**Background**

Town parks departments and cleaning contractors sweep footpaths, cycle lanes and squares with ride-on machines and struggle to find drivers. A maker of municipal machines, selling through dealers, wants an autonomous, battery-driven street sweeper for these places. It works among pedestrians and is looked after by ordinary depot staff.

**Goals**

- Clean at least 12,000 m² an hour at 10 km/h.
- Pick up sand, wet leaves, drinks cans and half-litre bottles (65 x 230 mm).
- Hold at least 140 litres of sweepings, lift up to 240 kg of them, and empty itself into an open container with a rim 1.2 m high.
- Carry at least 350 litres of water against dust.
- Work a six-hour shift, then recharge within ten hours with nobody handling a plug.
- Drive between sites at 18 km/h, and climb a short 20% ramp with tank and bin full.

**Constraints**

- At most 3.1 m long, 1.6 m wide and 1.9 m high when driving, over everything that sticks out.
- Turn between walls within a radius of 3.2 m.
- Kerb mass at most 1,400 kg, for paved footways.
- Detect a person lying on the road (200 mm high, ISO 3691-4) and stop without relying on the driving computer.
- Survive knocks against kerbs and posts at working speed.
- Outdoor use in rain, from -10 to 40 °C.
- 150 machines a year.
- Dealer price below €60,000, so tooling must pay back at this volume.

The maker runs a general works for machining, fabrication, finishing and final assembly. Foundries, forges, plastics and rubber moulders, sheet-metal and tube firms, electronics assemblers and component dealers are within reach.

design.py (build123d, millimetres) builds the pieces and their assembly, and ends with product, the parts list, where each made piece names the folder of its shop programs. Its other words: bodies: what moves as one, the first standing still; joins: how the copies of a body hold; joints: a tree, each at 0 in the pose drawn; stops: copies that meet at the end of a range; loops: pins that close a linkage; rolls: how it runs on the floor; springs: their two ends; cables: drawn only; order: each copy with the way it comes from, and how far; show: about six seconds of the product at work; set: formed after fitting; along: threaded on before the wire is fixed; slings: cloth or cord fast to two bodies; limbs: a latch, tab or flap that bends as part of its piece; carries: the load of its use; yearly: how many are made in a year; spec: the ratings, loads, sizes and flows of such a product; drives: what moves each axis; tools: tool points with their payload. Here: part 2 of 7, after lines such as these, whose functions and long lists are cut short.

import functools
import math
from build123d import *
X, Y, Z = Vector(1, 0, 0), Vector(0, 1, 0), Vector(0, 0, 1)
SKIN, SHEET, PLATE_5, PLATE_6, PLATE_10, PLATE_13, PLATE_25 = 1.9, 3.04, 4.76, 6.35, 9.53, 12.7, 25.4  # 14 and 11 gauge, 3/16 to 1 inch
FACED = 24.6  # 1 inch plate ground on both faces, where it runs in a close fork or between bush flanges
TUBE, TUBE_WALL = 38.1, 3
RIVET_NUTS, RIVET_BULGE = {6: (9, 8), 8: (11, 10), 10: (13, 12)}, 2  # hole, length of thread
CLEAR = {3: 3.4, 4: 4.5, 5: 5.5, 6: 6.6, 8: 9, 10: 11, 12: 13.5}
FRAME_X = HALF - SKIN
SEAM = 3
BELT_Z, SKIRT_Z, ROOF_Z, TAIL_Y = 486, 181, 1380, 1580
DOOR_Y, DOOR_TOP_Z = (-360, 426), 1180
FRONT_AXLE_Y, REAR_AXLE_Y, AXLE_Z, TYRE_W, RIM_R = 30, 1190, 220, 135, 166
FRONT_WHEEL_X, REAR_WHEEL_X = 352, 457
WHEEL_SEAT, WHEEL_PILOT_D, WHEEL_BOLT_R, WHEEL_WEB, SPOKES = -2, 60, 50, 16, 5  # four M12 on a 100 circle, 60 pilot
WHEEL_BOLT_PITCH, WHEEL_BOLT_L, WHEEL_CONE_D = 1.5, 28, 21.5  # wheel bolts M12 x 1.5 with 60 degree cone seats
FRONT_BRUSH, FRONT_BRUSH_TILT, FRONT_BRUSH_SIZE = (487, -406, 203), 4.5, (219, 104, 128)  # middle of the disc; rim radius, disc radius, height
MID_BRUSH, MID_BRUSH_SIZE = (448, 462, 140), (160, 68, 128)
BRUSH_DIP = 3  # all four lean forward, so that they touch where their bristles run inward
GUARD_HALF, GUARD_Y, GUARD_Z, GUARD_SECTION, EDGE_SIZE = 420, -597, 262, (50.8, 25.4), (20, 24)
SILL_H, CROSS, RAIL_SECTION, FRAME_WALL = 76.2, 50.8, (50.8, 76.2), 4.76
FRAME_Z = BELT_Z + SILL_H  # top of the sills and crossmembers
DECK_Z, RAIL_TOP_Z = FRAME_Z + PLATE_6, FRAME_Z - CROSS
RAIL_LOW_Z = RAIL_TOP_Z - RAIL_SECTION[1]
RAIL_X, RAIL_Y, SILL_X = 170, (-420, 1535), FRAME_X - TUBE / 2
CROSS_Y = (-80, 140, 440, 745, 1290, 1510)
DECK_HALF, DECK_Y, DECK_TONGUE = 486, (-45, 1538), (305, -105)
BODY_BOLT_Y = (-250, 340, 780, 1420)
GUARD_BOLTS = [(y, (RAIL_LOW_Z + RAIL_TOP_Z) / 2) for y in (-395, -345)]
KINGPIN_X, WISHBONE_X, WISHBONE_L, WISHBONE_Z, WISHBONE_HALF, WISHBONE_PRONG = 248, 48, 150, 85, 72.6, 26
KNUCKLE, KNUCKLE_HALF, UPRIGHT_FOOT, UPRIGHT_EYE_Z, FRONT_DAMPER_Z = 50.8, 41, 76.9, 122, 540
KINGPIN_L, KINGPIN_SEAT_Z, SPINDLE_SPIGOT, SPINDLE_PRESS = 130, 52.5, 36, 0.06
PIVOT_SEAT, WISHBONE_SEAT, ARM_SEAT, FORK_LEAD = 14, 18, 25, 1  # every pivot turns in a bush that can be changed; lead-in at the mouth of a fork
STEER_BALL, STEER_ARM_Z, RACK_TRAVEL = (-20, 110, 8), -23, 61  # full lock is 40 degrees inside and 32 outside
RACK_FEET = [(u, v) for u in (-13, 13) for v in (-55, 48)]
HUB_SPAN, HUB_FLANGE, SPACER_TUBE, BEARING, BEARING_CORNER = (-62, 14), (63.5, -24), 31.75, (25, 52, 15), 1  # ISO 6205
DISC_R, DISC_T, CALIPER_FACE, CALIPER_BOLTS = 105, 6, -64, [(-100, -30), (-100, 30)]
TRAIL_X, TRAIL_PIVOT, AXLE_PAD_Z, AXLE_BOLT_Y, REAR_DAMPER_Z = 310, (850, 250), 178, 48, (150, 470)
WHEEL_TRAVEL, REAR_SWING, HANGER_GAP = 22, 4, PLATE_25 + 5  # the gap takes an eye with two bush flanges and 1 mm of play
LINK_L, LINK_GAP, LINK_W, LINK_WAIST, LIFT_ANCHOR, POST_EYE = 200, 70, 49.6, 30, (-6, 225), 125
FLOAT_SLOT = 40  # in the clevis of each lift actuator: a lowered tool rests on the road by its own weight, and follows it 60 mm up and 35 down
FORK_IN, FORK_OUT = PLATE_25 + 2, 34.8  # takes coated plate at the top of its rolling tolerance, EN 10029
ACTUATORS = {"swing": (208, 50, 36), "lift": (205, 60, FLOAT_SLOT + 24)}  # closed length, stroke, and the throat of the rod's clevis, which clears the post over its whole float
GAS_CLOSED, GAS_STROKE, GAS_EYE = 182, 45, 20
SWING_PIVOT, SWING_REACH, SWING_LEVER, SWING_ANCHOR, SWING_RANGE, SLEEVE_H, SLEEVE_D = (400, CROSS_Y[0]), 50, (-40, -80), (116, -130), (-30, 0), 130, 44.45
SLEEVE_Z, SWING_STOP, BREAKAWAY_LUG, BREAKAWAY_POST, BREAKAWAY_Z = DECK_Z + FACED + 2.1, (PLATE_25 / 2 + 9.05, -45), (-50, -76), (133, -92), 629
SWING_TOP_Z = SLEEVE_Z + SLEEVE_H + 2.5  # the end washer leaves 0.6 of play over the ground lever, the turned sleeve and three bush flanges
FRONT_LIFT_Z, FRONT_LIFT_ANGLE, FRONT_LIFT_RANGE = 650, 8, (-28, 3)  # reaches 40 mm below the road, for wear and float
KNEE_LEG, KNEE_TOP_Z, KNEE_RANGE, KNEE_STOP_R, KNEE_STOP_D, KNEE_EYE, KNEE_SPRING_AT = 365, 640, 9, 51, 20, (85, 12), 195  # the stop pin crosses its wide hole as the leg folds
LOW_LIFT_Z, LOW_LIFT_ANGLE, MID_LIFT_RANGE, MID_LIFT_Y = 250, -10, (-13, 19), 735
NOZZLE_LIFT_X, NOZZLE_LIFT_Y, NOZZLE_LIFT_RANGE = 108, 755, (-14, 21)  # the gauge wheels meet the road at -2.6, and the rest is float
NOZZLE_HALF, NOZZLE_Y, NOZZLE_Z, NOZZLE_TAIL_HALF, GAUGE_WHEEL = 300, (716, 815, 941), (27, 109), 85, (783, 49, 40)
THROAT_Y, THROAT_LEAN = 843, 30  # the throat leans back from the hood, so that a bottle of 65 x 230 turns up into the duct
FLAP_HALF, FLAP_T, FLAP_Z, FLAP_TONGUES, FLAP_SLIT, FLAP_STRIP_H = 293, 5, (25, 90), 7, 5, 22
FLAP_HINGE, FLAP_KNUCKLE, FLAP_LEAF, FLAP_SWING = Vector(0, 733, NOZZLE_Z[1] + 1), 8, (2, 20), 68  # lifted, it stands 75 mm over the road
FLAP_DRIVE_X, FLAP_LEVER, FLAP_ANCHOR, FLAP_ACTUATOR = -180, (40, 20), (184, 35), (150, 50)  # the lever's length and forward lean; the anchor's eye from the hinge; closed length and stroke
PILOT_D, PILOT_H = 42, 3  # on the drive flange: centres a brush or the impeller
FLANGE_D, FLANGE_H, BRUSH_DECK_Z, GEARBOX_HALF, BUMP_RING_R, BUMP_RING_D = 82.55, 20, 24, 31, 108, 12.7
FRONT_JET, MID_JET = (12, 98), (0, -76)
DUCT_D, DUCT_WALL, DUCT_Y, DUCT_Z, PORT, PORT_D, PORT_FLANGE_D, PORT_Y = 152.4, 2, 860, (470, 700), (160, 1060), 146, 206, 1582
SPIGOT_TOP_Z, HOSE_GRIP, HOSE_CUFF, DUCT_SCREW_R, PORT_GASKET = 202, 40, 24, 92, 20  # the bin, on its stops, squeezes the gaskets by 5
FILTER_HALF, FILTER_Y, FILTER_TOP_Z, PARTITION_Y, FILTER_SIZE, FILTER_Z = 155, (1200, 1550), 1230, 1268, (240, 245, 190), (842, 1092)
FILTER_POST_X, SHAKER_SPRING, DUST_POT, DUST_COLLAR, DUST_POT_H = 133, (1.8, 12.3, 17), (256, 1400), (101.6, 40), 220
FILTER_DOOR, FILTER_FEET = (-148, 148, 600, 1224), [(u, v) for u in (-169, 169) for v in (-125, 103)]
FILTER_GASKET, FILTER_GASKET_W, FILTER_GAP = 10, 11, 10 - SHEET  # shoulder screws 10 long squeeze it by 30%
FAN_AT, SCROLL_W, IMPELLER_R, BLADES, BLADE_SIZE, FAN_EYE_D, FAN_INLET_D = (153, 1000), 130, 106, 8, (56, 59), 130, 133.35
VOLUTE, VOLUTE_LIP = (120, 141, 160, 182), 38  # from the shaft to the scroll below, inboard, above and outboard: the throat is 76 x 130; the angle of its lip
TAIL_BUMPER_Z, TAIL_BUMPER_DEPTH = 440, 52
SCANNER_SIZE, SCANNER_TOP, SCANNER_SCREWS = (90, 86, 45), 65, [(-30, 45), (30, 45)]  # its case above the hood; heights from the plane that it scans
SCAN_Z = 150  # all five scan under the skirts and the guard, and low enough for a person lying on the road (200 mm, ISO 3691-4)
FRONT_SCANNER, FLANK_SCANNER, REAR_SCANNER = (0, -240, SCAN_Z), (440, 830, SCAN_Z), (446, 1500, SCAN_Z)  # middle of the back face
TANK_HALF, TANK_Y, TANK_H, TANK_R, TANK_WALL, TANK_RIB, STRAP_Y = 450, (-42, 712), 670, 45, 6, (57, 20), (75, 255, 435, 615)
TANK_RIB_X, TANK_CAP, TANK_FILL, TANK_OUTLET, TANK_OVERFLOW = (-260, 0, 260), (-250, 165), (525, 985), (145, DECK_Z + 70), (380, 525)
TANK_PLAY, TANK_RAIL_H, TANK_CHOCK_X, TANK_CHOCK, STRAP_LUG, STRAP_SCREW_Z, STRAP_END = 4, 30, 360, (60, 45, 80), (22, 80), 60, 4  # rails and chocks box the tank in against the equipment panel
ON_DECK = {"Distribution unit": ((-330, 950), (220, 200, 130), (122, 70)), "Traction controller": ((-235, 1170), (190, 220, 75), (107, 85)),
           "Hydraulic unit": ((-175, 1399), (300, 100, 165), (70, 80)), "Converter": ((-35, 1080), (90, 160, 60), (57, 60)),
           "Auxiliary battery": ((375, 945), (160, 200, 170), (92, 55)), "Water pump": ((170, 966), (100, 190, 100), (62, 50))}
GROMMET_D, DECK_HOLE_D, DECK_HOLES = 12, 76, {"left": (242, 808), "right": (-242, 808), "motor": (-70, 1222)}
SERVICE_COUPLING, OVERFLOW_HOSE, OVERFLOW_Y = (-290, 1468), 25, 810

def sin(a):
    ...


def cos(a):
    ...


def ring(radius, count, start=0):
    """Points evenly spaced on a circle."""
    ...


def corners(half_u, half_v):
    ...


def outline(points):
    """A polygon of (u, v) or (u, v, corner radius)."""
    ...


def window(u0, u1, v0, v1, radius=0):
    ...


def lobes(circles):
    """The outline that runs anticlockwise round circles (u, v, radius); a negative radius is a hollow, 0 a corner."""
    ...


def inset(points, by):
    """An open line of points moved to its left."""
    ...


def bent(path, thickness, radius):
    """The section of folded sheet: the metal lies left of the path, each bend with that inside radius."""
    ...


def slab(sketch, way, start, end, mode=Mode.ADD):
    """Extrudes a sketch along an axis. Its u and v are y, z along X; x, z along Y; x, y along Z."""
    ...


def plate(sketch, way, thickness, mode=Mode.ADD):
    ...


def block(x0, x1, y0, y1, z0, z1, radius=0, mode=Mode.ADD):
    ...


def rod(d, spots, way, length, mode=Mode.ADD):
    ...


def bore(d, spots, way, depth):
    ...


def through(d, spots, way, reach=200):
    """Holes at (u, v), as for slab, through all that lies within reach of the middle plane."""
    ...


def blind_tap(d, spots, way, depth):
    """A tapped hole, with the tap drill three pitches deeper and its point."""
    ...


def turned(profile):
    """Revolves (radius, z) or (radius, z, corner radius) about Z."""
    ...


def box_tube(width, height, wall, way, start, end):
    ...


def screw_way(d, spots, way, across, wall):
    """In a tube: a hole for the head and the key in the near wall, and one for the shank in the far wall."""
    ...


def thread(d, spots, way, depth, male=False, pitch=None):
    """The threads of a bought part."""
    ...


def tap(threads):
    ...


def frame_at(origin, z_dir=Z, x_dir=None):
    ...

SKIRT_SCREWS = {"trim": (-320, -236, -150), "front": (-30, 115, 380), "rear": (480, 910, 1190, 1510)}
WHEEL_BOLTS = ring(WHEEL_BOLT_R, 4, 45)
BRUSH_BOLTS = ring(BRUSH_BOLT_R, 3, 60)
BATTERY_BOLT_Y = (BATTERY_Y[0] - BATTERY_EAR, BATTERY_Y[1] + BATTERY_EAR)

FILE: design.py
def make_rail():
    width, height = RAIL_SECTION
    with BuildPart() as piece:
        box_tube(width, height, FRAME_WALL, Y, *RAIL_Y)
        through(RIVET_NUTS[10][0], [(0, y) for y in BATTERY_BOLT_Y], Z)  # both walls: one piece serves both sides
        screw_way(10, [(0, y, 0) for y, _ in GUARD_BOLTS], -X, width, FRAME_WALL)
    return piece.part


def make_crossmember():
    with BuildPart() as piece:
        box_tube(CROSS, CROSS, FRAME_WALL, X, TUBE - FRAME_X, FRAME_X - TUBE)
        bore(8, [(0, 0, -CROSS / 2)], Z, FRAME_WALL)  # drain
    return piece.part


def make_front_crossmember():
    with BuildPart() as piece:
        add(make_crossmember())
        through(25, [(s * SWING_PIVOT[0], 0) for s in (1, -1)], Z)
    return piece.part


def make_sill():
    with BuildPart() as piece:
        box_tube(TUBE, SILL_H, FRAME_WALL, Y, DOOR_Y[0] + SEAM / 2, TAIL_Y)
        bore(RIVET_NUTS[8][0], [(0, y, SILL_H / 2) for y in BODY_BOLT_Y], -Z, FRAME_WALL)
        bore(RIVET_NUTS[6][0], [(0, y, -SILL_H / 2) for row in SKIRT_SCREWS.values() for y in row], Z, FRAME_WALL)
    return piece.part


def unit_screws(unit):
    (u, v), _, spacing = unit
    return [(u + du, v + dv) for du, dv in corners(*spacing)]


FILTER_MIDDLE = (PORT[0], sum(FILTER_Y) / 2)
STRAP_X = TANK_HALF - TANK_RIB[1] + 0.2
TANK_RAIL_X = TANK_HALF + TANK_PLAY
DUCT_HOLES = [(DUCT_SCREW_R * cos(angle), DUCT_SCREW_R * sin(angle)) for angle in (15, 195, 305)]  # clear of the sloping run
DUCT_SCREWS = [(u, DUCT_Y + v) for u, v in DUCT_HOLES]
FILTER_SCREWS = [(FILTER_MIDDLE[0] + u, FILTER_MIDDLE[1] + v) for u, v in FILTER_FEET]


def make_deck():
    side = [(DECK_TONGUE[0], DECK_TONGUE[1], 5), (DECK_TONGUE[0], DECK_Y[0], 5), (DECK_HALF, DECK_Y[0], 5), (DECK_HALF, DECK_Y[1], 5)]
    with BuildPart() as piece:
        slab(outline(side + [(-x, y, r) for x, y, r in side[::-1]]), Z, -PLATE_6, 0)
        through(DUCT_D + 2, [(0, DUCT_Y)], Z)
        block(FAN_AT[0] + TONGUE_AT[0], FAN_AT[0] + VOLUTE[3], FAN_Y - SCROLL_W, FAN_Y - 2, -10, 10, 8, Mode.SUBTRACT)  # exhaust
        through(DUST_COLLAR[0] - 2 * DUCT_WALL - 1, [DUST_POT], Z)
        through(12.5, [SERVICE_COUPLING], Z)
        through(OVERFLOW_HOSE + 3, [(TANK_OVERFLOW[0], OVERFLOW_Y)], Z)
        through(DECK_HOLE_D, DECK_HOLES.values(), Z)
        through(6, [p for unit in ON_DECK.values() for p in unit_screws(unit)] + DUCT_SCREWS + FILTER_SCREWS, Z)
    return piece.part


def make_suspension_plate():
    inside, top = RAIL_X - RAIL_SECTION[0] / 2, FRAME_Z - AXLE_Z
    side = [(WISHBONE_X + 24, -WISHBONE_Z - 24, 20), (WISHBONE_X + 24, -WISHBONE_Z + 20, 15), (34, -32, 15), (34, 40, 15), (WISHBONE_X + 28, WISHBONE_Z - 15, 15), (inside, RAIL_LOW_Z - AXLE_Z), (inside, top)]
    with BuildPart() as piece:
        plate(outline(side + [(-u, *rest) for u, *rest in side[::-1]]), Y, PLATE_10)
        through(16, corners(WISHBONE_X, WISHBONE_Z), Y)
        through(CLEAR[8], RACK_FEET, Y)
    return piece.part


SUSPENSION_LOW_Z = AXLE_Z - WISHBONE_Z - 24


def make_suspension_web():
    half = SUSPENSION_PLATE_Y - PLATE_10 / 2
    with BuildPart() as piece:
        plate(window(-half, half, SUSPENSION_LOW_Z, FRAME_Z), X, PLATE_6)
        through(70, [(0, AXLE_Z + 40)], X)
    return piece.part


def make_skid_plate():
    half = SUSPENSION_PLATE_Y + PLATE_10 / 2
    with BuildPart() as piece:
        block(-WISHBONE_X - 4, WISHBONE_X + 4, -half, half, -PLATE_6, 0, 3)
        through(12, [(s * 24, 0) for s in (1, -1)], Z)  # drains
    return piece.part


def make_front_damper_lug():
    foot, low, high = RAIL_X - KINGPIN_X, RAIL_TOP_Z - FRONT_DAMPER_Z, FRAME_Z - FRONT_DAMPER_Z
    with BuildPart() as piece:
        plate(outline([(foot - 18, low), (foot + 20, low), (-30, -18), (18, -18, 17), (18, high), (foot - 18, high)]), Y, PLATE_25)
        through(PIVOT_SEAT, [(0, 0)], Y)
    return piece.part


def make_rear_damper_lug():
    top = RAIL_TOP_Z - REAR_DAMPER_Z[1]
    with BuildPart() as piece:
        plate(lobes([(0, 0, 18), (18, top, 0), (-18, top, 0)]), X, PLATE_25)
        through(PIVOT_SEAT, [(0, 0)], X)
    return piece.part


def make_axle_hanger():
    front, back = (CROSS_Y[3] + s * CROSS / 2 - TRAIL_PIVOT[0] for s in (-1, 1))
    low, high = RAIL_TOP_Z - TRAIL_PIVOT[1], FRAME_Z - TRAIL_PIVOT[1]
    with BuildPart() as piece:
        plate(lobes([(0, 0, 32), (32, high, 0), (back, high, 0), (back, low, 0), (front + 6, low, 0)]), X, PLATE_10)
        through(16, [(0, 0)], X)
    return piece.part


def make_hanger_web():
    """Ties two axle hangers into a channel, which takes the side force of the rear axle."""
    with BuildPart() as piece:
        plate(window(-HANGER_GAP / 2, HANGER_GAP / 2, 40, FRAME_Z - TRAIL_PIVOT[1]), Y, PLATE_10)
    return piece.part


def lift_edge():
    """The working edge of a lift's base plate, past both link pivots and up to the actuator's eye."""
    return [(18, -18, 17), (18, LINK_GAP + 18, 20), (-2, LINK_GAP + 60, 20), (-2, LIFT_ANCHOR[1] - 32, 10), (10, LIFT_ANCHOR[1] - 10, 10)]


LIFT_HOLES = [(0, 0), (0, LINK_GAP), LIFT_ANCHOR]


def make_lift_hanger():
    top = RAIL_TOP_Z - LOW_LIFT_Z
    with BuildPart() as piece:
        plate(outline([(-22, -18, 17), *lift_edge(), (10, top), (-30, top), (-36, LINK_GAP + 60, 40)]), Y, PLATE_25)
        through(PIVOT_SEAT, LIFT_HOLES, Y)
    return piece.part


def make_swing_pin():
    collar = DECK_Z - FRAME_Z - 2
    top = SWING_TOP_Z - FRAME_Z
    with BuildPart() as piece:
        turned([(0, -CROSS), (11.45, -CROSS), (12.45, 1 - CROSS), (12.45, 0), (19.05, 0), (19.05, collar), (12.47, collar), (12.47, top - 1), (11.47, top), (0, top)])
        blind_tap(8, [(0, 0, top)], -Z, 19)
    return piece.part


def make_swing_anchor():
    x, y = SWING_ANCHOR
    with BuildPart() as piece:
        plate(lobes([(-x, y, 16), (-x + 42, y + 14, -14), (x - 42, y + 14, -14), (x, y, 16), (x - 14, y + 46, 8), (14 - x, y + 46, 8)]), Z, PLATE_25)
        through(PIVOT_SEAT, [(x, y), (-x, y)], Z)
    return piece.part


def make_guard_hanger():
    back, low, high = GUARD_Y + GUARD_SECTION[0] / 2, GUARD_Z - GUARD_SECTION[1] / 2, GUARD_Z + GUARD_SECTION[1] / 2
    (y0, z), (y1, _), tail = *GUARD_BOLTS, FRONT_SCANNER[1] + PLATE_10 + 6
    with BuildPart() as piece:
        plate(outline([(back, low), (back + 150, low, 40), (y1 + 25, z - 25, 20), (tail, z - 25, 5), (tail, z + 25, 5), (y0 - 25, z + 25, 10), (back + 85, high + 10, 25), (back, high)]), X, PLATE_13)
        through(10, GUARD_BOLTS, X)
    return piece.part


GUARD_INSIDE = RAIL_X - RAIL_SECTION[0] / 2 - PLATE_13
SCANNER_THREADS = thread(6, [(u, 0, z) for u, z in SCANNER_SCREWS], Y, 10)


SCANNER_PAD = (SCANNER_SIZE[0] / 2 - 2, 25, SCANNER_TOP)  # of each scanner's plate: half width, and from where to where it stands over the scanned plane


def make_scanner_bridge():
    (half, low, high), beam = SCANNER_PAD, GUARD_BOLTS[0][1] - SCAN_Z
    side = [(half, low, 8), (half, high, 8), (22, high + 25, 20), (22, beam - 18, 20), (GUARD_INSIDE, beam - 18, 0), (GUARD_INSIDE, beam + 18, 0)]
    with BuildPart() as piece:
        slab(outline(side + [(-u, v, r) for u, v, r in side[::-1]]), Y, 0, PLATE_10)
        through(CLEAR[6], SCANNER_SCREWS, Y)
    return piece.part


def make_scanner_bracket():
    (half, low, high), top = SCANNER_PAD, RAIL_TOP_Z - SCAN_Z
    with BuildPart() as piece:
        slab(outline([(-half, low, 8), (half, low, 8), (half, top), (-half, top)]), Y, -PLATE_10, 0)
        slab(outline([(16 - half, high, 10), (half - 16, high, 10), (half - 32, top - 60, 8), (32 - half, top - 60, 8)]), Y, -PLATE_10, 0, Mode.SUBTRACT)
        through(CLEAR[6], SCANNER_SCREWS, Y)
    return piece.part


def make_flank_bracket():
    """Hangs from the deck and the crossmember behind the mid brush."""
    (half, low, high), front, top = SCANNER_PAD, CROSS_Y[3] + CROSS / 2 - FLANK_SCANNER[1], FRAME_Z - SCAN_Z
    with BuildPart() as piece:
        slab(outline([(-half, low, 8), (half, low, 8), (half, high, 8), (6, high + 35, 30), (6, top), (front, top), (front, top - CROSS), (-half, high + 60)]), X, -PLATE_10, 0)
        slab(lobes([(-19, high + 70, 9), (-26, top - 70, 16)]), X, -PLATE_10, 0, Mode.SUBTRACT)
        through(CLEAR[6], SCANNER_SCREWS, X)
    return piece.part


def make_safety_scanner():
    """Hangs with its hood down and looks along y; it scans the plane z = 0."""
    width, depth, height = SCANNER_SIZE
    with BuildPart() as piece:
        block(-width / 2, width / 2, 0, depth, SCANNER_TOP - height, SCANNER_TOP, 8)
        with Locations((0, depth / 2, SCANNER_TOP - height)):
            Cone(32, 40, 35, align=(Align.CENTER, Align.CENTER, Align.MAX))
        tap(SCANNER_THREADS)
    return piece.part


EDGE_SCREW_X = (-330, 0, 330)


def make_guard_bar():
    with BuildPart() as piece:
        box_tube(*GUARD_SECTION, TUBE_WALL, X, -GUARD_HALF, GUARD_HALF)
        screw_way(6, [(x, 0, 0) for x in EDGE_SCREW_X], -Y, GUARD_SECTION[0], TUBE_WALL)
    return piece.part


GUARD_PLUG = (3, 14)  # its head, and its ribbed shank


def make_guard_plug():
    (half_u, half_v), (head, shank), grip = (size / 2 for size in GUARD_SECTION), GUARD_PLUG, TUBE_WALL - 0.03
    with BuildPart() as piece:
        block(-half_u, half_u, -half_v, half_v, 0, head, 1.5 * TUBE_WALL)
        fillet(piece.edges().group_by(Axis.Z)[-1], 1.5)
        block(grip - half_u, half_u - grip, grip - half_v, half_v - grip, -shank, 0, TUBE_WALL / 2)
        chamfer(piece.edges().group_by(Axis.Z)[0], 0.8)
    return piece.part


def contact_edge(half, depth, height, threads):
    with BuildPart() as piece:
        slab(outline([(0, -height / 2), (0, height / 2), (-depth, height / 2, height / 2 - 1), (-depth, -height / 2, height / 2 - 1)]), X, -half, half)
        slab(window(-depth, 2 - depth, -1, 1), X, -half, half, Mode.SUBTRACT)
        tap(threads)
    return piece.part


FRONT_EDGE_THREADS = thread(6, [(x, 0, 0) for x in EDGE_SCREW_X], -Y, 12)
TAIL_EDGE_THREADS = thread(6, [(x, 0, 0) for x in (-250, 0, 250)], -Y, 12)


def make_front_contact_edge():
    return contact_edge(GUARD_HALF, *EDGE_SIZE, FRONT_EDGE_THREADS)


def make_tail_contact_edge():
    return contact_edge(330, TAIL_BUMPER_DEPTH, 50, TAIL_EDGE_THREADS)


# ======== Front corners; about the kingpin at axle height, x outward
def make_wishbone():
    prong, slot, end, inside = 27.35, FACED / 2 + 0.6, WISHBONE_L + 15, WISHBONE_HALF - WISHBONE_PRONG
    side = [(88, 0, 8), (20, inside, 10), (-16, inside, 3), (-16, WISHBONE_HALF, 3), (22, WISHBONE_HALF, 15), (110, prong, 25), (end, prong, 3), (end, slot, 2 * FORK_LEAD), (WISHBONE_L - 28, slot, 4)]
    with BuildPart() as piece:
        plate(outline([(u, -v, r) for u, v, r in side] + side[:0:-1]), Z, PLATE_25)
        through(WISHBONE_SEAT, [(0, 0)], Y)
        through(12, [(WISHBONE_L, 0)], Y)
    return piece.part


OUTER_PIVOT = WISHBONE_X + WISHBONE_L - KINGPIN_X
UPRIGHT_EYES = [(OUTER_PIVOT, -WISHBONE_Z), (OUTER_PIVOT, WISHBONE_Z), (0, UPRIGHT_EYE_Z)]


def make_upright():
    jaw, back = KNUCKLE_HALF + 2.1, OUTER_PIVOT - 18
    with BuildPart() as piece:
        plate(outline([(back, -WISHBONE_Z - 18, 17), (OUTER_PIVOT + 18, -WISHBONE_Z - 18, 17), (OUTER_PIVOT + 22, -UPRIGHT_FOOT, 6), (17, -UPRIGHT_FOOT, 3), (17, -jaw, 2), (-35, -jaw, 4), (-35, jaw, 4), (17, jaw, 2),
                       (17, UPRIGHT_EYE_Z + 17, 16), (-17, UPRIGHT_EYE_Z + 17, 16), (-20, WISHBONE_Z + 18, 6), (back, WISHBONE_Z + 18, 17)]), Y, FACED)
        through(PIVOT_SEAT, UPRIGHT_EYES, Y)
        bore(16, [(0, 0, KINGPIN_SEAT_Z)], -Z, KINGPIN_L)  # the kingpin's shoulder bears in both jaws and is tightened on this floor, with its head clear
        blind_tap(12, [(0, 0, KINGPIN_SEAT_Z)], Z, 21)
    return piece.part


SPINDLE_ROOT, SPINDLE_END, KINGPIN_AT = CALIPER_FACE - PLATE_13, HUB_SPAN[1] + 33, KINGPIN_X - FRONT_WHEEL_X
KNUCKLE_FACE = SPINDLE_ROOT - KINGPIN_AT
KNUCKLE_DEPTH = 47.6  # the bar is faced under the caliper bracket, so that its back turns clear of the upright at full lock


def make_knuckle():
    with BuildPart() as piece:
        block(KNUCKLE_FACE - KNUCKLE_DEPTH, KNUCKLE_FACE, -KNUCKLE / 2, KNUCKLE / 2, -KNUCKLE_HALF, KNUCKLE_HALF)
        through(20, [(0, 0)], Z)
        through(SPINDLE_SPIGOT, [(0, 0)], X)
    return piece.part


def make_spindle():
    """Its spigot is pressed through the knuckle up to the collar, and the kingpin passes through both."""
    seat, (inner, outer) = BEARING[0] / 2 - 0.005, HUB_SPAN  # g6: the inner rings stand still, and the hub slides on
    spigot, foot = (SPINDLE_SPIGOT + SPINDLE_PRESS) / 2, SPINDLE_ROOT - KNUCKLE_DEPTH + 1
    with BuildPart() as piece:
        turned([(0, foot), (spigot - 1, foot), (spigot, foot + 2), (spigot, SPINDLE_ROOT), (19.05, SPINDLE_ROOT), (19.05, CALIPER_FACE), (16, CALIPER_FACE), (16, inner), (seat, inner, BEARING_CORNER),
                (seat, outer - 3), (seat - 1, outer - 2), (10, outer - 2), (10, SPINDLE_END - 2), (8, SPINDLE_END), (0, SPINDLE_END)])
        through(16.5, [(0, KINGPIN_AT)], Y)
    return piece.part


def make_steering_arm():
    with BuildPart() as piece:
        plate(lobes([(-14, KNUCKLE / 2, 0), (22, KNUCKLE / 2, 0), (*STEER_BALL[:2], 16)]), Z, PLATE_13)
        through(12, [STEER_BALL[:2]], Z)
    return piece.part


def caliper_ear():
    return lobes([(0, 0, 32), (*CALIPER_BOLTS[1], 15), (*CALIPER_BOLTS[0], 15)])


def make_caliper_bracket():
    with BuildPart() as piece:
        slab(caliper_ear(), Z, CALIPER_FACE - PLATE_13, CALIPER_FACE)
        through(38.4, [(0, 0)], Z)
        through(CLEAR[10], CALIPER_BOLTS, Z)
    return piece.part


DISC_BACK = WHEEL_SEAT - DISC_T


def make_front_hub():
    (inner, outer), seat, pilot = HUB_SPAN, BEARING[1] / 2 - 0.007, WHEEL_PILOT_D / 2  # seats M7
    with BuildPart() as piece:
        turned([(seat + 0.5, inner), (34, inner), (35, inner + 1), (35, HUB_FLANGE[1]), (HUB_FLANGE[0] - 1, HUB_FLANGE[1]), (HUB_FLANGE[0], HUB_FLANGE[1] + 1), (HUB_FLANGE[0], DISC_BACK - 1), (HUB_FLANGE[0] - 1, DISC_BACK), (pilot, DISC_BACK), (pilot, outer - 1), (pilot - 1, outer),
                (seat + 0.5, outer), (seat, outer - 0.5), (seat, outer - BEARING[2]), (seat - 3, outer - BEARING[2]), (seat - 3, inner + BEARING[2]), (seat, inner + BEARING[2]), (seat, inner + 0.5)])
        through(12, WHEEL_BOLTS, Z)
    return piece.part


def make_bearing_spacer():
    with BuildPart() as piece:
        rod(SPACER_TUBE, [(0, 0, 0)], Z, HUB_SPAN[1] - HUB_SPAN[0] - 2 * BEARING[2])
        through(SPACER_TUBE - 2 * TUBE_WALL, [(0, 0)], Z)
    return piece.part


def make_spindle_washer():
    with BuildPart() as piece:
        rod(SPACER_TUBE, [(0, 0, 0)], Z, PLATE_5)
        through(20.5, [(0, 0)], Z)
    return piece.part


def make_brake_disc():
    with BuildPart() as piece:
        rod(2 * DISC_R, [(0, 0, DISC_BACK)], Z, DISC_T)
        through(WHEEL_PILOT_D + 0.4, [(0, 0)], Z)
        through(CLEAR[12], WHEEL_BOLTS, Z)
        through(8, ring(DISC_R - 16, 12), Z)
    return piece.part


CALIPER_THREADS = thread(10, [(u, v, CALIPER_FACE) for u, v in CALIPER_BOLTS], Z, 18)


def make_caliper():
    with BuildPart() as piece:
        block(-DISC_R - 22, -DISC_R + 30, -43, 43, CALIPER_FACE, CALIPER_FACE + 20, 10)
        block(-DISC_R - 22, -DISC_R + 30, -32, 32, CALIPER_FACE + 20, 16, 14)
        bore(2 * DISC_R + 6, [(0, 0, DISC_BACK - 0.6)], Z, DISC_T + 1.2)
        tap(CALIPER_THREADS)
    return piece.part


def fork(way, gap, radius=12.5, inside=FORK_IN, outside=FORK_OUT, d=12):
    """A clevis on a pin along Y, its root gap away along X."""
    root = way * (gap + 4)
    slab(lobes([(0, 0, radius), (root, -way * radius, 0), (root, way * radius, 0)]), Y, -outside / 2, outside / 2)
    mouth = [(way * gap, inside / 2), (way * (3 - radius), inside / 2), (-way * (radius + 1), inside / 2 + FORK_LEAD)]
    plate(outline(mouth + [(u, -v) for u, v in mouth[::-1]]), Z, 2 * radius + 2, Mode.SUBTRACT)
    through(d, [(0, 0)], Y)


DAMPER_SEAT, COIL_D, COIL_WIRE = 32, 56, {"front": 9, "rear": 10}  # both coils still press on their seats at full droop
FRONT_DAMPER_L, REAR_DAMPER_L = FRONT_DAMPER_Z - AXLE_Z - UPRIGHT_EYE_Z, REAR_DAMPER_Z[1] - REAR_DAMPER_Z[0]


def damper_body(length):
    with BuildPart() as piece:
        fork(1, DAMPER_SEAT - 8)
        rod(COIL_D, [(DAMPER_SEAT - 4, 0, 0)], X, 4)
        rod(34, [(DAMPER_SEAT, 0, 0)], X, length - 2 * DAMPER_SEAT - 32)
        bore(14.1, [(DAMPER_SEAT, 0, 0)], X, length)
    return piece.part


def damper_rod():
    with BuildPart() as piece:
        fork(-1, DAMPER_SEAT - 8)
        rod(COIL_D, [(4 - DAMPER_SEAT, 0, 0)], -X, 4)
        rod(14, [(-DAMPER_SEAT, 0, 0)], -X, 95)
    return piece.part


def coil(length, wire):
    with BuildPart() as piece:
        turned([(COIL_D / 2 - wire, 0), (COIL_D / 2, 0), (COIL_D / 2, length - 2 * DAMPER_SEAT), (COIL_D / 2 - wire, length - 2 * DAMPER_SEAT)])
    return piece.part


def make_front_damper():
    return damper_body(FRONT_DAMPER_L)


def make_front_damper_rod():
    return damper_rod()


def make_front_spring():
    return coil(FRONT_DAMPER_L, COIL_WIRE["front"])


def make_rear_damper():
    return damper_body(REAR_DAMPER_L)


def make_rear_damper_rod():
    return damper_rod()


def make_rear_spring():
    return coil(REAR_DAMPER_L, COIL_WIRE["rear"])


# ======== Steering and rear axle
SUSPENSION_PLATE_Y = (CROSS_Y[1] - CROSS_Y[0] - CROSS - PLATE_10) / 2
RACK_BALL_X = KINGPIN_X + STEER_BALL[0] - WISHBONE_L
RACK_TOP = STEER_ARM_Z + PLATE_13
RACK_BACK_Y = STEER_BALL[1] + 55
GEAR_THREADS = thread(8, [(u, SUSPENSION_PLATE_Y + PLATE_10 / 2, v) for u, v in RACK_FEET], Y, 20)
RACK_THREADS = thread(12, [(s * RACK_BALL_X, STEER_BALL[1], RACK_TOP) for s in (1, -1)], -Z, 14)
STUD_DROP = STEER_BALL[2] - RACK_TOP
BALL_THREAD = thread(12, [(0, 0, -STUD_DROP)], -Z, 12, male=True)


def make_steering_gear():
    face, z = SUSPENSION_PLATE_Y + PLATE_10 / 2, RACK_TOP - 8
    with BuildPart() as piece:
        rod(56, [(-115, RACK_BACK_Y, z)], X, 230)
        block(-25, 25, RACK_BACK_Y - 5, RACK_BACK_Y + 28, RACK_FEET[0][1] - 10, RACK_FEET[1][1] + 10)
        for v in (RACK_FEET[0][1], RACK_FEET[1][1]):
            block(-25, 25, face, RACK_BACK_Y, v - 10, v + 10)
        rod(96, [(0, RACK_BACK_Y + 10, RACK_FEET[1][1] + 5)], Z, 40)
        rod(76, [(0, RACK_BACK_Y + 10, RACK_FEET[1][1] + 45)], Z, 105)
        bore(24.1, [(-RACK_TRAVEL - 45.05, RACK_BACK_Y, z)], X, 2 * RACK_TRAVEL + 90.1)
        block(-RACK_TRAVEL - 16, RACK_TRAVEL + 16, STEER_BALL[1], RACK_BACK_Y, z - 6.1, z + 6.1, mode=Mode.SUBTRACT)
        tap(GEAR_THREADS)
    return piece.part


def make_steering_rack():
    z = RACK_TOP - 8
    with BuildPart() as piece:
        block(-RACK_BALL_X - 12, RACK_BALL_X + 12, STEER_BALL[1] - 12, STEER_BALL[1] + 12, z - 8, RACK_TOP, 8)
        block(-15, 15, STEER_BALL[1], RACK_BACK_Y, z - 6, z + 6)
        rod(24, [(-45, RACK_BACK_Y, z)], X, 90)
        tap(RACK_THREADS)
    return piece.part


def make_tie_rod():
    ends = [(0, 0, 0), (WISHBONE_L, 0, 0)]
    with BuildPart() as piece:
        rod(14, [(0, 0, 0)], X, WISHBONE_L)
        rod(26, [(x, 0, -5) for x, _, _ in ends], Z, 17)
        with Locations(*ends):
            Sphere(9.05, mode=Mode.SUBTRACT)
    return piece.part


def make_ball_stud():
    with BuildPart() as piece:
        Sphere(9)
        turned([(0, -STUD_DROP - 12), (6, -STUD_DROP - 12), (6, -STUD_DROP), (9.5, -STUD_DROP), (9.5, 5 - STUD_DROP), (6, 7 - STUD_DROP), (5, 0), (0, 0)])
    return piece.part

def make_trailing_arm():
    axle, pad, eye = REAR_AXLE_Y - TRAIL_PIVOT[0], AXLE_PAD_Z - TRAIL_PIVOT[1], (CROSS_Y[4] - TRAIL_PIVOT[0], REAR_DAMPER_Z[0] - TRAIL_PIVOT[1])
    with BuildPart() as piece:
        plate(lobes([(0, 0, 26), (axle - 40, pad - 22, 36), (*eye, 18), (axle + AXLE_BOLT_Y + 18, pad, 0), (axle - AXLE_BOLT_Y - 22, pad, 0)]), X, PLATE_25)
        through(ARM_SEAT, [(0, 0)], X)
        through(PIVOT_SEAT, [eye], X)
        blind_tap(12, [(0, axle + s * AXLE_BOLT_Y, pad) for s in (1, -1)], -Z, 22)
    return piece.part


AXLE_PAD = 12
AXLE_END = REAR_WHEEL_X + HUB_FLANGE[1] - 2


def make_transaxle():
    pad = AXLE_PAD_Z - AXLE_Z
    with BuildPart() as piece:
        rod(60, [(-AXLE_END, 0, 0)], X, 2 * AXLE_END)
        slab(lobes([(0, 0, 92), (135, 45, 70)]), X, -55, 55)
        rod(110, [(-95, 0, 0)], X, 190)
        rod(160, [(-55, 135, 45)], -X, 175)
        with Locations(*[Plane((-75 - 18 * k, 135, 45), z_dir=X) for k in range(8)]):
            Cylinder(86, 4)
        rod(110, [(-230, 135, 45)], -X, 36)
        for s in (1, -1):
            block(s * TRAIL_X - 16, s * TRAIL_X + 16, -AXLE_BOLT_Y - 14, AXLE_BOLT_Y + 14, pad, pad + AXLE_PAD, 4)
            block(s * TRAIL_X - 16, s * TRAIL_X + 16, -24, 24, pad, 0)
            face = REAR_WHEEL_X + CALIPER_FACE
            slab(caliper_ear(), X, *sorted((s * (face - PLATE_10), s * face)))
            bore(CLEAR[10], [(s * face, u, v) for u, v in CALIPER_BOLTS], X * -s, PLATE_10)
            through(CLEAR[12], [(s * TRAIL_X, v) for v in (-AXLE_BOLT_Y, AXLE_BOLT_Y)], Z)
            bore(35.1, [(s * AXLE_END, 0, 0)], X * -s, 100)
    return piece.part


HALF_SHAFT_THREADS = thread(12, [(u, v, DISC_BACK) for u, v in WHEEL_BOLTS], -Z, DISC_BACK - HUB_FLANGE[1], pitch=WHEEL_BOLT_PITCH)


def make_half_shaft():
    with BuildPart() as piece:
        turned([(0, HUB_FLANGE[1] - 101.9), (17.5, HUB_FLANGE[1] - 101.9), (17.5, HUB_FLANGE[1]), (HUB_FLANGE[0], HUB_FLANGE[1]), (HUB_FLANGE[0], DISC_BACK), (WHEEL_PILOT_D / 2, DISC_BACK), (WHEEL_PILOT_D / 2, HUB_SPAN[1], 1), (0, HUB_SPAN[1])])
        tap(HALF_SHAFT_THREADS)
    return piece.part


# ======== Lifts of brushes and nozzle; x along the links, pins along y
def make_lift_link():
    ear, throat = 14, 26
    quarter = [(throat, FORK_IN / 2, 3), (-ear, FORK_IN / 2, 2 * FORK_LEAD), (-ear, LINK_W / 2, 3), (throat + 18, LINK_W / 2, 20), (throat + 44, LINK_WAIST / 2, 20)]
    side = quarter + [(LINK_L - u, v, r) for u, v, r in quarter[::-1]]
    with BuildPart() as piece:
        plate(outline([(u, -v, r) for u, v, r in side] + side[::-1]), Z, PLATE_25)
        through(12, [(0, 0), (LINK_L, 0)], Y)
    return piece.part


def actuator_case(closed, _, throat):
    end = closed - throat - 6
    with BuildPart() as piece:
        fork(1, 34)
        slab(lobes([(0, 0, 17), (0, 36, 19)]), X, 38, 64)
        rod(28, [(64, 0, 0)], X, end - 64)
        rod(34, [(64, 0, 36)], X, 70)
        bore(20.1, [(44, 0, 0)], X, end)
    return piece.part


def actuator_rod(closed, _, throat, slot=0):
    with BuildPart() as piece:
        fork(-1, throat)
        rod(20, [(-throat - 4, 0, 0)], -X, closed - throat - 50)
        if slot:
            with BuildSketch(Plane.XZ):
                with Locations((-slot / 2, 0)):
                    SlotCenterToCenter(slot, 12)
            extrude(amount=FORK_OUT, both=True, mode=Mode.SUBTRACT)
    return piece.part


def make_actuator():
    return actuator_case(*ACTUATORS["swing"])


def make_actuator_rod():
    return actuator_rod(*ACTUATORS["swing"])


def make_lift_actuator():
    return actuator_case(*ACTUATORS["lift"])


def make_lift_actuator_rod():
    return actuator_rod(*ACTUATORS["lift"], FLOAT_SLOT)


def gas_eye(way):
    rod(20, [(0, -GAS_EYE / 2 + 0.1, 0)], Y, GAS_EYE - 0.2)
    rod(12, [(0, 0, 0)], X * way, 20)
    through(12, [(0, 0)], Y)


def make_gas_spring():
    with BuildPart() as piece:
        gas_eye(1)
        rod(18, [(20, 0, 0)], X, GAS_CLOSED - 42)
        bore(8.1, [(GAS_CLOSED - 120, 0, 0)], X, 120)
    return piece.part


def make_gas_spring_rod():
    with BuildPart() as piece:
        gas_eye(-1)
        rod(8, [(-20, 0, 0)], -X, 99.9)
    return piece.part


POST_HOLES = (0, LINK_GAP, POST_EYE)


def lift_post(foot):
    """A square post that the links carry, from the actuator's eye down to the plane that it stands on."""
    half = PLATE_25 / 2
    with BuildPart() as piece:
        block(-half, half, -half, half, foot.to_local_coords(Vector()).Z / -foot.z_dir.Z - half, POST_EYE + 16)
        split(bisect_by=foot)
        through(PIVOT_SEAT, [(0, z) for z in POST_HOLES], Y)
    return piece.part


FRONT_POST = Vector(SWING_PIVOT[0], SWING_PIVOT[1] - SWING_REACH - LINK_L * cos(FRONT_LIFT_ANGLE), FRONT_LIFT_Z + LINK_L * sin(FRONT_LIFT_ANGLE))
LOW_POST_Z = LOW_LIFT_Z + LINK_L * sin(LOW_LIFT_ANGLE)
MID_POST = Vector(MID_BRUSH[0], MID_LIFT_Y - LINK_L * cos(LOW_LIFT_ANGLE), LOW_POST_Z)
BRUSH_DECK_TOP = BRUSH_DECK_Z + PLATE_6
FRONT_DISC, MID_DISC = Pos(FRONT_BRUSH) * Rot(BRUSH_DIP, FRONT_BRUSH_TILT, 0), Pos(MID_BRUSH) * Rot(BRUSH_DIP, 0, 0)


def deck_under(post, disc):
    """The top of a left brush's deck, seen from its post."""
    return Plane(frame_at(post, Z, -Y).inverse() * disc * Pos(0, 0, BRUSH_DECK_TOP))


def make_front_brush_post():
    return lift_post(Plane.XY.offset(KNEE_TOP_Z - FRONT_POST.Z))


# The left leg stands square on its deck, and folds the way that its foot leans: rearward and inward. In both frames x lies that way and y along the knee's pin
LEG_UP = Plane(FRONT_DISC).z_dir
LEG_LEAN, KNEE_WAY = LEG_UP.get_angle(Z), Vector(-LEG_UP.X, -LEG_UP.Y).normalized()
LEG_SOLE = FRONT_POST - Z * deck_under(FRONT_POST, FRONT_DISC).to_local_coords(Vector()).Z / LEG_UP.Z
KNEE = frame_at(LEG_SOLE + LEG_UP * KNEE_LEG, Z, KNEE_WAY)
KNEE_FOLDING = KNEE * Rot(0, -LEG_LEAN, 0)


def make_knee_plate():
    """Under the post: carries the knee's bush, the hole that stops the leg both ways, and the upper eye of the spring."""
    top, middle = KNEE_TOP_Z - KNEE.position.Z, LEG_LEAN + KNEE_RANGE / 2
    stop = (KNEE_STOP_R * sin(middle), -KNEE_STOP_R * cos(middle))
    with BuildPart() as piece:
        plate(lobes([(0, 0, 18), (*stop, 21), (42, -12, -14), (*KNEE_EYE, 15), (KNEE_LEG * sin(LEG_LEAN) + 24, top, 0), (8, top, 0)]), Y, PLATE_25)
        through(PIVOT_SEAT, [(0, 0)], Y)
        through(KNEE_STOP_D, [stop], Y)
        through(10, [KNEE_EYE], Y)
    return piece.part


def make_brush_leg():
    ear, throat, stem = 14, KNEE_STOP_R + 25, PLATE_25 / 2
    side = [(stem, -KNEE_LEG, 0), (stem, -throat - 44, 20), (LINK_W / 2, -throat - 14, 20), (LINK_W / 2, ear, 3), (FORK_IN / 2, ear, 2 * FORK_LEAD), (FORK_IN / 2, -throat, 3)]
    with BuildPart() as piece:
        plate(outline(side + [(-u, v, r) for u, v, r in side[::-1]]), X, PLATE_25)
        through(12, [(0, 0), (0, -KNEE_STOP_R)], Y)
        through(10, [(0, -KNEE_SPRING_AT)], Y)
    return piece.part


def make_mid_brush_post():
    return lift_post(deck_under(MID_POST, MID_DISC))


def make_nozzle_post():
    return lift_post(Plane.XY.offset(NOZZLE_Z[1] - LOW_POST_Z))


GEARBOX_BOLTS = corners(GEARBOX_HALF, GEARBOX_HALF)


def brush_deck(shape, jet):
    with BuildPart() as piece:
        plate(shape, Z, PLATE_6)
        through(27, [(0, 0)], Z)
        through(CLEAR[6], GEARBOX_BOLTS, Z)
        through(12, [jet], Z)
    return piece.part


def make_front_brush_deck():
    post, tip = (FRONT_POST.X - FRONT_BRUSH[0] - 2, FRONT_POST.Y - FRONT_BRUSH[1] + 2), BUMP_RING_R - 8
    return brush_deck(lobes([(tip * cos(-55), tip * sin(-55), 14), (95, -4, -42), (tip * cos(52), tip * sin(52), 14), (*FRONT_JET, 18), (-36, 92, -14), (*post, 26), (-104, 34, -10), (-tip, -4, 14), (-50, -92, -46)]), FRONT_JET)


def make_mid_brush_deck():
    post = MID_POST.Y - MID_BRUSH[1] + 2
    return brush_deck(lobes([(*MID_JET, 20), (33, -33, 12), (33, 33, 12), (0, post, 26), (-33, 33, 12), (-33, -33, 12)]), MID_JET)


BUMP_RING_ARC = (172, 250)  # start and sweep


def make_bump_ring():
    with BuildPart() as piece:
        with BuildSketch(Plane.XZ):
            with Locations((BUMP_RING_R, 0)):
                Circle(BUMP_RING_D / 2)
        revolve(axis=Axis.Z, revolution_arc=BUMP_RING_ARC[1])
    return piece.part


GEARBOX_THREADS = thread(6, [(u, v, 0) for u, v in GEARBOX_BOLTS], Z, 14)
SHAFT_D, KEY = 20, (6, 12.8)  # DIN 6885 key 6 x 6: width, keyway's depth from the axis
SHAFT_THREAD = thread(8, [(0, 0, 0)], Z, 19)


def make_brush_motor():
    with BuildPart() as piece:
        block(-40, 40, -40, 40, 0, 52, 5)
        turned([(0, 52), (31, 52), (31, 152, 4), (0, 152)])
        bore(SHAFT_D + 0.1, [(0, 0, 0)], Z, 30)
        tap(GEARBOX_THREADS)
    return piece.part


def keyed_shaft(shoulder, length):
    with BuildPart() as piece:
        turned([(0, 0), (SHAFT_D / 2 - 0.5, 0), (SHAFT_D / 2 - 0.01, 0.5), (SHAFT_D / 2 - 0.01, FLANGE_H - 0.5), (11.5, FLANGE_H - 0.5), (11.5, shoulder - 0.1), (SHAFT_D / 2, shoulder - 0.1), (SHAFT_D / 2, length), (0, length)])
        block(5, KEY[1] - 0.3, 0.02 - KEY[0] / 2, KEY[0] / 2 - 0.02, 2, FLANGE_H - 3)
        tap(SHAFT_THREAD)
    return piece.part


def make_brush_shaft():
    return keyed_shaft(BRUSH_DECK_TOP - 0.5, BRUSH_DECK_TOP + 29.4)


def make_drive_flange():
    inner, pilot = SHAFT_D / 2, PILOT_D / 2 - 0.01
    with BuildPart() as piece:
        turned([(inner + 0.5, -PILOT_H), (pilot - 0.5, -PILOT_H), (pilot, 0.5 - PILOT_H), (pilot, 0), (FLANGE_D / 2 - 1, 0), (FLANGE_D / 2, 1), (FLANGE_D / 2, 11), (FLANGE_D / 2 - 1, 12), (20, 12),
                (20, FLANGE_H - 1), (19, FLANGE_H), (inner + 0.5, FLANGE_H), (inner, FLANGE_H - 0.5), (inner, 0.5 - PILOT_H)])
        block(0, KEY[1], -KEY[0] / 2, KEY[0] / 2, -PILOT_H, FLANGE_H, mode=Mode.SUBTRACT)
        through(8, BRUSH_BOLTS, Z)
    return piece.part


def make_end_washer():
    with BuildPart() as piece:
        rod(36, [(0, 0, 0)], Z, PLATE_5)
        through(CLEAR[8], [(0, 0)], Z)
    return piece.part


JET_THREAD = thread(12, [(0, 0, 0)], -Z, 10, male=True)


def make_spray_jet():
    with BuildPart() as piece:
        turned([(1, -16), (4, -16), (4, -10), (6, -10), (6, 0), (15, 0), (15, 80, 2), (4, 80), (4, 92), (1, 92)])
    return piece.part


def make_swing_sleeve():
    with BuildPart() as piece:
        turned([(15.5, 0), (SLEEVE_D / 2, 0), (SLEEVE_D / 2, SLEEVE_H), (15.5, SLEEVE_H), (15, SLEEVE_H - 0.5), (15, SLEEVE_H - 22), (14, SLEEVE_H - 22), (14, 22), (15, 22), (15, 0.5)])
    return piece.part


def make_swing_plate():
    back, low = SLEEVE_D / 2 - SWING_REACH, SLEEVE_Z - FRONT_LIFT_Z
    with BuildPart() as piece:
        plate(outline([(back, low), (8, low), (8, -30), *lift_edge(), (10, LIFT_ANCHOR[1] + 16, 15), (back + 4, LIFT_ANCHOR[1] + 16, 15), (back, 100)]), Y, PLATE_25)
        through(PIVOT_SEAT, LIFT_HOLES, Y)
    return piece.part


SWING_STOPS = [SWING_STOP, tuple(Vector(-SWING_STOP[0], SWING_STOP[1]).rotate(Axis.Z, SWING_RANGE[0]))[:2]]


def make_swing_lever():
    """Turns under the sleeve. Its outer stop draws the brush in; a knock swings the brush away from that stop."""
    with BuildPart() as piece:
        plate(lobes([(0, 0, 32), (*SWING_STOPS[1], 14), (*SWING_LEVER, 16), (*SWING_STOPS[0], 14)]), Z, FACED)
        through(30, [(0, 0)], Z)
        through(PIVOT_SEAT, [SWING_LEVER], Z)
        through(10, SWING_STOPS, Z)
    return piece.part


def make_breakaway_lug():
    with BuildPart() as piece:
        plate(outline([(-PLATE_25 / 2, -24), (-PLATE_25 / 2, -52), (-30, -54, 8), (BREAKAWAY_LUG[0] + 16, BREAKAWAY_LUG[1] - 14, 12), (BREAKAWAY_LUG[0] - 16, BREAKAWAY_LUG[1] - 14, 12),
                       (BREAKAWAY_LUG[0] - 16, BREAKAWAY_LUG[1] + 14, 20), (-30, -24, 10)]), Z, PLATE_10)
        through(10, [BREAKAWAY_LUG], Z)
    return piece.part


def make_breakaway_post():
    with BuildPart() as piece:
        rod(19.05, [(0, 0, 0)], Z, BREAKAWAY_Z - DECK_Z)
        blind_tap(10, [(0, 0, BREAKAWAY_Z - DECK_Z)], -Z, 19)
    return piece.part


def bush(bore_d, outer_d, length, flange_d=0):
    """A plain bearing that reaches down from z = 0, its flange of 2 mm above, with a lead-in at both ends."""
    inner, outer, lead = bore_d / 2, outer_d / 2, 0.3
    top = [(outer, 0), (flange_d / 2, 0), (flange_d / 2, 2), (inner + lead, 2), (inner, 2 - lead)] if flange_d else [(outer, 0), (inner + lead, 0), (inner, -lead)]
    with BuildPart() as piece:
        turned([(inner, -length), (outer - lead, -length), (outer, 1 - length), *top])
    return piece.part


PIVOT_BUSH_L = 25


def make_pivot_bush():
    return bush(12, PIVOT_SEAT, PIVOT_BUSH_L)


def make_wishbone_bush():
    return bush(16, WISHBONE_SEAT, 20, 24)


def make_arm_bush():
    return bush(16, ARM_SEAT, 12, 36)


def make_kingpin_bush():
    return bush(16, 20, 20, 28)


def make_swing_bush():
    return bush(25, 30, 20, 38)


def make_lift_bush():
    return bush(25, 28, 12, 35)


# ======== Nozzle, duct, filters and fan
def nozzle_plan():
    """Its walls close in on the duct, so that the air gains speed all the way."""
    side = [(NOZZLE_HALF, NOZZLE_Y[0]), (NOZZLE_HALF, NOZZLE_Y[1]), (NOZZLE_TAIL_HALF, NOZZLE_Y[2])]
    return side + [(-x, y) for x, y in side[::-1]]


FLAP_BAR_Y, FLAP_BAR_Z = FLAP_HINGE.Y - FLAP_LEAF[0] / 2, (FLAP_Z[1] - FLAP_STRIP_H - 1, FLAP_HINGE.Z - 5)  # the back of the bar, on the hinge's leaf; its lower and upper edge
FLAP_Y, FLAP_ROOT_Z, FLAP_SCREW_Z = FLAP_BAR_Y - PLATE_6, FLAP_BAR_Z[0] - FLAP_T, FLAP_Z[1] - FLAP_STRIP_H / 2
FLAP_EYE = (-FLAP_LEVER[0] * sin(FLAP_LEVER[1]), FLAP_LEVER[0] * cos(FLAP_LEVER[1]))
FLAP_SCREWS = [((k - 2) * (FLAP_HALF - 22) / 2, FLAP_SCREW_Z) for k in range(5)]


def make_nozzle_top():
    half, bore_d = NOZZLE_HALF + 4, DUCT_D - 2 * DUCT_WALL - 2
    side = [(half, FLAP_HINGE.Y + FLAP_KNUCKLE / 2 + 0.5), (half, NOZZLE_Y[1] + 5), (NOZZLE_LIFT_X + 24, NOZZLE_LIFT_Y + LINK_L + 18, 10)]
    with BuildPart() as piece:
        slab(outline(side + [(-x, *rest) for x, *rest in side[::-1]]), Z, NOZZLE_Z[1] - PLATE_5, NOZZLE_Z[1])
        with BuildSketch(Plane.XY.offset(NOZZLE_Z[1])):
            with Locations((0, THROAT_Y)):
                SlotOverall(round(bore_d / cos(THROAT_LEAN)), bore_d, rotation=90)
        extrude(amount=-PLATE_5, mode=Mode.SUBTRACT)
    return piece.part


def make_litter_flap():
    """Leaves a slot of 16 mm over the road, through which the air scours it. Its tongues fold back over a stone; for a can or bottle the whole flap is lifted."""
    with BuildPart() as piece:
        slab(window(-FLAP_HALF, FLAP_HALF, *FLAP_Z, 3), Y, -FLAP_T, 0)
        with BuildSketch(Plane.XZ):
            with Locations((0, FLAP_Z[0])):
                with GridLocations(2 * FLAP_HALF / FLAP_TONGUES, 0, FLAP_TONGUES - 1, 1):
                    SlotOverall(2 * (FLAP_ROOT_Z + 3 - FLAP_Z[0]), FLAP_SLIT, rotation=90)
        extrude(amount=FLAP_T, mode=Mode.SUBTRACT)
        through(CLEAR[6], FLAP_SCREWS, Y)
    return piece.part


def make_flap_strip():
    with BuildPart() as piece:
        slab(window(-FLAP_HALF, FLAP_HALF, FLAP_Z[1] - FLAP_STRIP_H, FLAP_Z[1], 3), Y, -SHEET, 0)
        through(CLEAR[6], FLAP_SCREWS, Y)
    return piece.part


def make_flap_bar():
    with BuildPart() as piece:
        slab(window(-FLAP_HALF, FLAP_HALF, *FLAP_BAR_Z), Y, -PLATE_6, 0)
        through(6, FLAP_SCREWS, Y)
    return piece.part


HINGE_KNUCKLES = 9


def flap_hinge_half(leaf, first):
    """A leaf with every second knuckle."""
    pitch = 2 * FLAP_HALF / HINGE_KNUCKLES
    plate(leaf, X, 2 * FLAP_HALF)
    through(FLAP_KNUCKLE + 0.6, [(0, 0)], X, FLAP_HALF)
    for k in range(first, HINGE_KNUCKLES, 2):
        ends = (k * pitch - FLAP_HALF + 0.1, (k + 1) * pitch - FLAP_HALF - 0.1)
        slab(leaf, X, *ends)
        rod(FLAP_KNUCKLE, [(ends[0], 0, 0)], X, ends[1] - ends[0])


def make_flap_hinge():
    thickness, width = FLAP_LEAF
    with BuildPart() as piece:
        flap_hinge_half(window(0, width, -thickness / 2, thickness / 2), 0)
        rod(4, [(1 - FLAP_HALF, 0, 0)], X, 2 * FLAP_HALF - 2)
    return piece.part


def make_flap_hinge_leaf():
    thickness, width = FLAP_LEAF
    with BuildPart() as piece:
        flap_hinge_half(window(-thickness / 2, thickness / 2, -width, 0), 1)
        through(4.1, [(0, 0)], X, FLAP_HALF)
    return piece.part


def make_flap_lever():
    back, low = FLAP_Y - FLAP_HINGE.Y, FLAP_Z[1] + 1 - FLAP_HINGE.Z
    with BuildPart() as piece:
        plate(lobes([(back, low, 0), (back, 5, 0), (*FLAP_EYE, 10), (back - 14, low, 0)]), X, PLATE_10)
        through(8, [FLAP_EYE], X)
    return piece.part


def make_flap_anchor():
    (eye, _), foot = FLAP_ANCHOR, NOZZLE_Z[1] - FLAP_HINGE.Z
    with BuildPart() as piece:
        plate(lobes([(eye - 32, foot, 0), (eye + 2, foot, 0), (*FLAP_ANCHOR, 10)]), X, PLATE_10)
        through(8, [FLAP_ANCHOR], X)
    return piece.part


def flap_fork(way):
    fork(way, 24, 9, PLATE_10 + 1.5, 24.8, 8)


def make_flap_actuator():
    with BuildPart() as piece:
        flap_fork(1)
        slab(lobes([(0, 0, 12), (0, 24, 13)]), X, 28, 46)
        rod(20, [(46, 0, 0)], X, FLAP_ACTUATOR[0] - 76)
        rod(24, [(46, 0, 24)], X, 55)
        bore(12.1, [(40, 0, 0)], X, FLAP_ACTUATOR[0])
    return piece.part


def make_flap_actuator_rod():
    with BuildPart() as piece:
        flap_fork(-1)
        rod(12, [(-28, 0, 0)], -X, FLAP_ACTUATOR[0] - 70)
    return piece.part


def make_nozzle_wall():
    with BuildPart() as piece:
        slab(bent(nozzle_plan(), SHEET, 4), Z, NOZZLE_Z[0], NOZZLE_Z[1] - PLATE_5)
        through(10.5, [GAUGE_WHEEL[:2]], X, 2 * NOZZLE_HALF)
    return piece.part


def make_nozzle_skirt():
    with BuildPart() as piece:
        slab(bent(inset(nozzle_plan(), -1.5), SHEET + 3, 2.5), Z, NOZZLE_Z[0] - 18, NOZZLE_Z[0] + 12)
        slab(bent(nozzle_plan(), SHEET, 4), Z, *NOZZLE_Z, Mode.SUBTRACT)
    return piece.part


def make_gauge_wheel():
    with BuildPart() as piece:
        turned([(6.1, 0), (9.5, 0), (9.5, 4.5), (GAUGE_WHEEL[2], 4.5, 5), (GAUGE_WHEEL[2], 24.5, 5), (9.5, 24.5), (9.5, 29), (6.1, 29)])
    return piece.part


def pipe(end, start=0):
    turned([(DUCT_D / 2 - DUCT_WALL, start), (DUCT_D / 2, start), (DUCT_D / 2, end), (DUCT_D / 2 - DUCT_WALL, end)])


THROAT = frame_at((0, THROAT_Y, NOZZLE_Z[1]), (0, sin(THROAT_LEAN), cos(THROAT_LEAN)), X)
THROAT_L = (DUCT_Y - THROAT_Y) / sin(THROAT_LEAN)
SPIGOT_FOOT_Z = NOZZLE_Z[1] + THROAT_L * cos(THROAT_LEAN)


def make_nozzle_throat():
    with BuildPart() as piece:
        pipe(THROAT_L + 100, -100)
        split(bisect_by=Plane((0, 0, 0), z_dir=(0, -sin(THROAT_LEAN), cos(THROAT_LEAN))))
        split(bisect_by=Plane((0, 0, THROAT_L), z_dir=(0, sin(THROAT_LEAN / 2), -cos(THROAT_LEAN / 2))))
    return piece.part


def make_nozzle_spigot():
    with BuildPart() as piece:
        pipe(SPIGOT_TOP_Z - SPIGOT_FOOT_Z, -100)
        split(bisect_by=Plane((0, 0, 0), z_dir=(0, sin(THROAT_LEAN / 2), cos(THROAT_LEAN / 2))))
    return piece.part


def make_filter_spigot():
    with BuildPart() as piece:
        pipe(PORT_Y - FILTER_COVER_Y - SHEET)
    return piece.part


DUCT_KNEE, DUCT_END = Vector(0, DUCT_Y, DUCT_Z[1]), Vector(-PORT[0], PORT_Y, PORT[1])
DUCT_RUN = Plane(DUCT_KNEE, z_dir=DUCT_END - DUCT_KNEE)
DUCT_MITRE = (DUCT_RUN.z_dir + Z).normalized()


def make_duct_riser():
    with BuildPart() as piece:
        pipe(DUCT_Z[1] - DUCT_Z[0] + 100)
        split(bisect_by=Plane((0, 0, DUCT_Z[1] - DUCT_Z[0]), z_dir=-DUCT_MITRE))
    return piece.part


def make_duct_run():
    length = (DUCT_END - DUCT_KNEE).length

    def local(way):
        return Vector(way.dot(DUCT_RUN.x_dir), way.dot(DUCT_RUN.y_dir), way.dot(DUCT_RUN.z_dir))

    with BuildPart() as piece:
        pipe(length + 200)
        split(bisect_by=Plane((0, 0, 100), z_dir=local(DUCT_MITRE)))
        split(bisect_by=Plane((0, 0, 100 + length), z_dir=local(-Y)))
    return piece.part


def make_deck_flange():
    with BuildPart() as piece:
        rod(PORT_FLANGE_D + 6, [(0, 0, 0)], Z, PLATE_6)
        through(DUCT_D + 0.4, [(0, 0)], Z)
        through(CLEAR[6], DUCT_HOLES, Z)
    return piece.part


def port_ring(thickness):
    with BuildPart() as piece:
        rod(PORT_FLANGE_D, [(0, 0, 0)], Z, thickness)
        through(PORT_D, [(0, 0)], Z)
    return piece.part


def make_port_flange():
    return port_ring(SHEET)


def make_port_gasket():
    return port_ring(PORT_GASKET)


HOSE_Z = (SPIGOT_TOP_Z - HOSE_GRIP, DUCT_Z[0] + HOSE_GRIP)
HOSE_R = DUCT_D / 2 + 3


def make_suction_hose():
    length, folds = HOSE_Z[1] - HOSE_Z[0] - 2 * HOSE_CUFF, 12
    outside = [(HOSE_R, 0), (HOSE_R, 8), *[(DUCT_D / 2 + 1 + 3 * (k % 2), 16 + k * (length - 32) / (2 * folds)) for k in range(2 * folds + 1)], (HOSE_R, length - 8), (HOSE_R, length)]
    with BuildPart() as piece:
        turned([(DUCT_D / 2, 0), *outside, (DUCT_D / 2, length)])
    return piece.part


def make_hose_cuff():
    with BuildPart() as piece:
        turned([(DUCT_D / 2, 0), (HOSE_R, 0), (HOSE_R, HOSE_CUFF), (DUCT_D / 2, HOSE_CUFF)])
    return piece.part


def make_hose_clamp():
    with BuildPart() as piece:
        turned([(HOSE_R, 0), (HOSE_R + 1, 0), (HOSE_R + 1, 12), (HOSE_R, 12)])
        block(-12, 12, HOSE_R + 0.2, HOSE_R + 10, 0, 12, 2)
    return piece.part


FILTER_FLOOR_Z = DECK_Z + SHEET
FILTER_DOOR_SCREWS = [(s * (FILTER_HALF + 9), z) for s in (1, -1) for z in (FILTER_DOOR[2], sum(FILTER_DOOR[2:]) / 2, FILTER_DOOR[3] - 10)]
FILTER_COVER_Y = FILTER_Y[1] + PLATE_6 + FILTER_GAP
FILTER_EARS = [(s * FILTER_POST_X, 0) for s in (1, -1)]
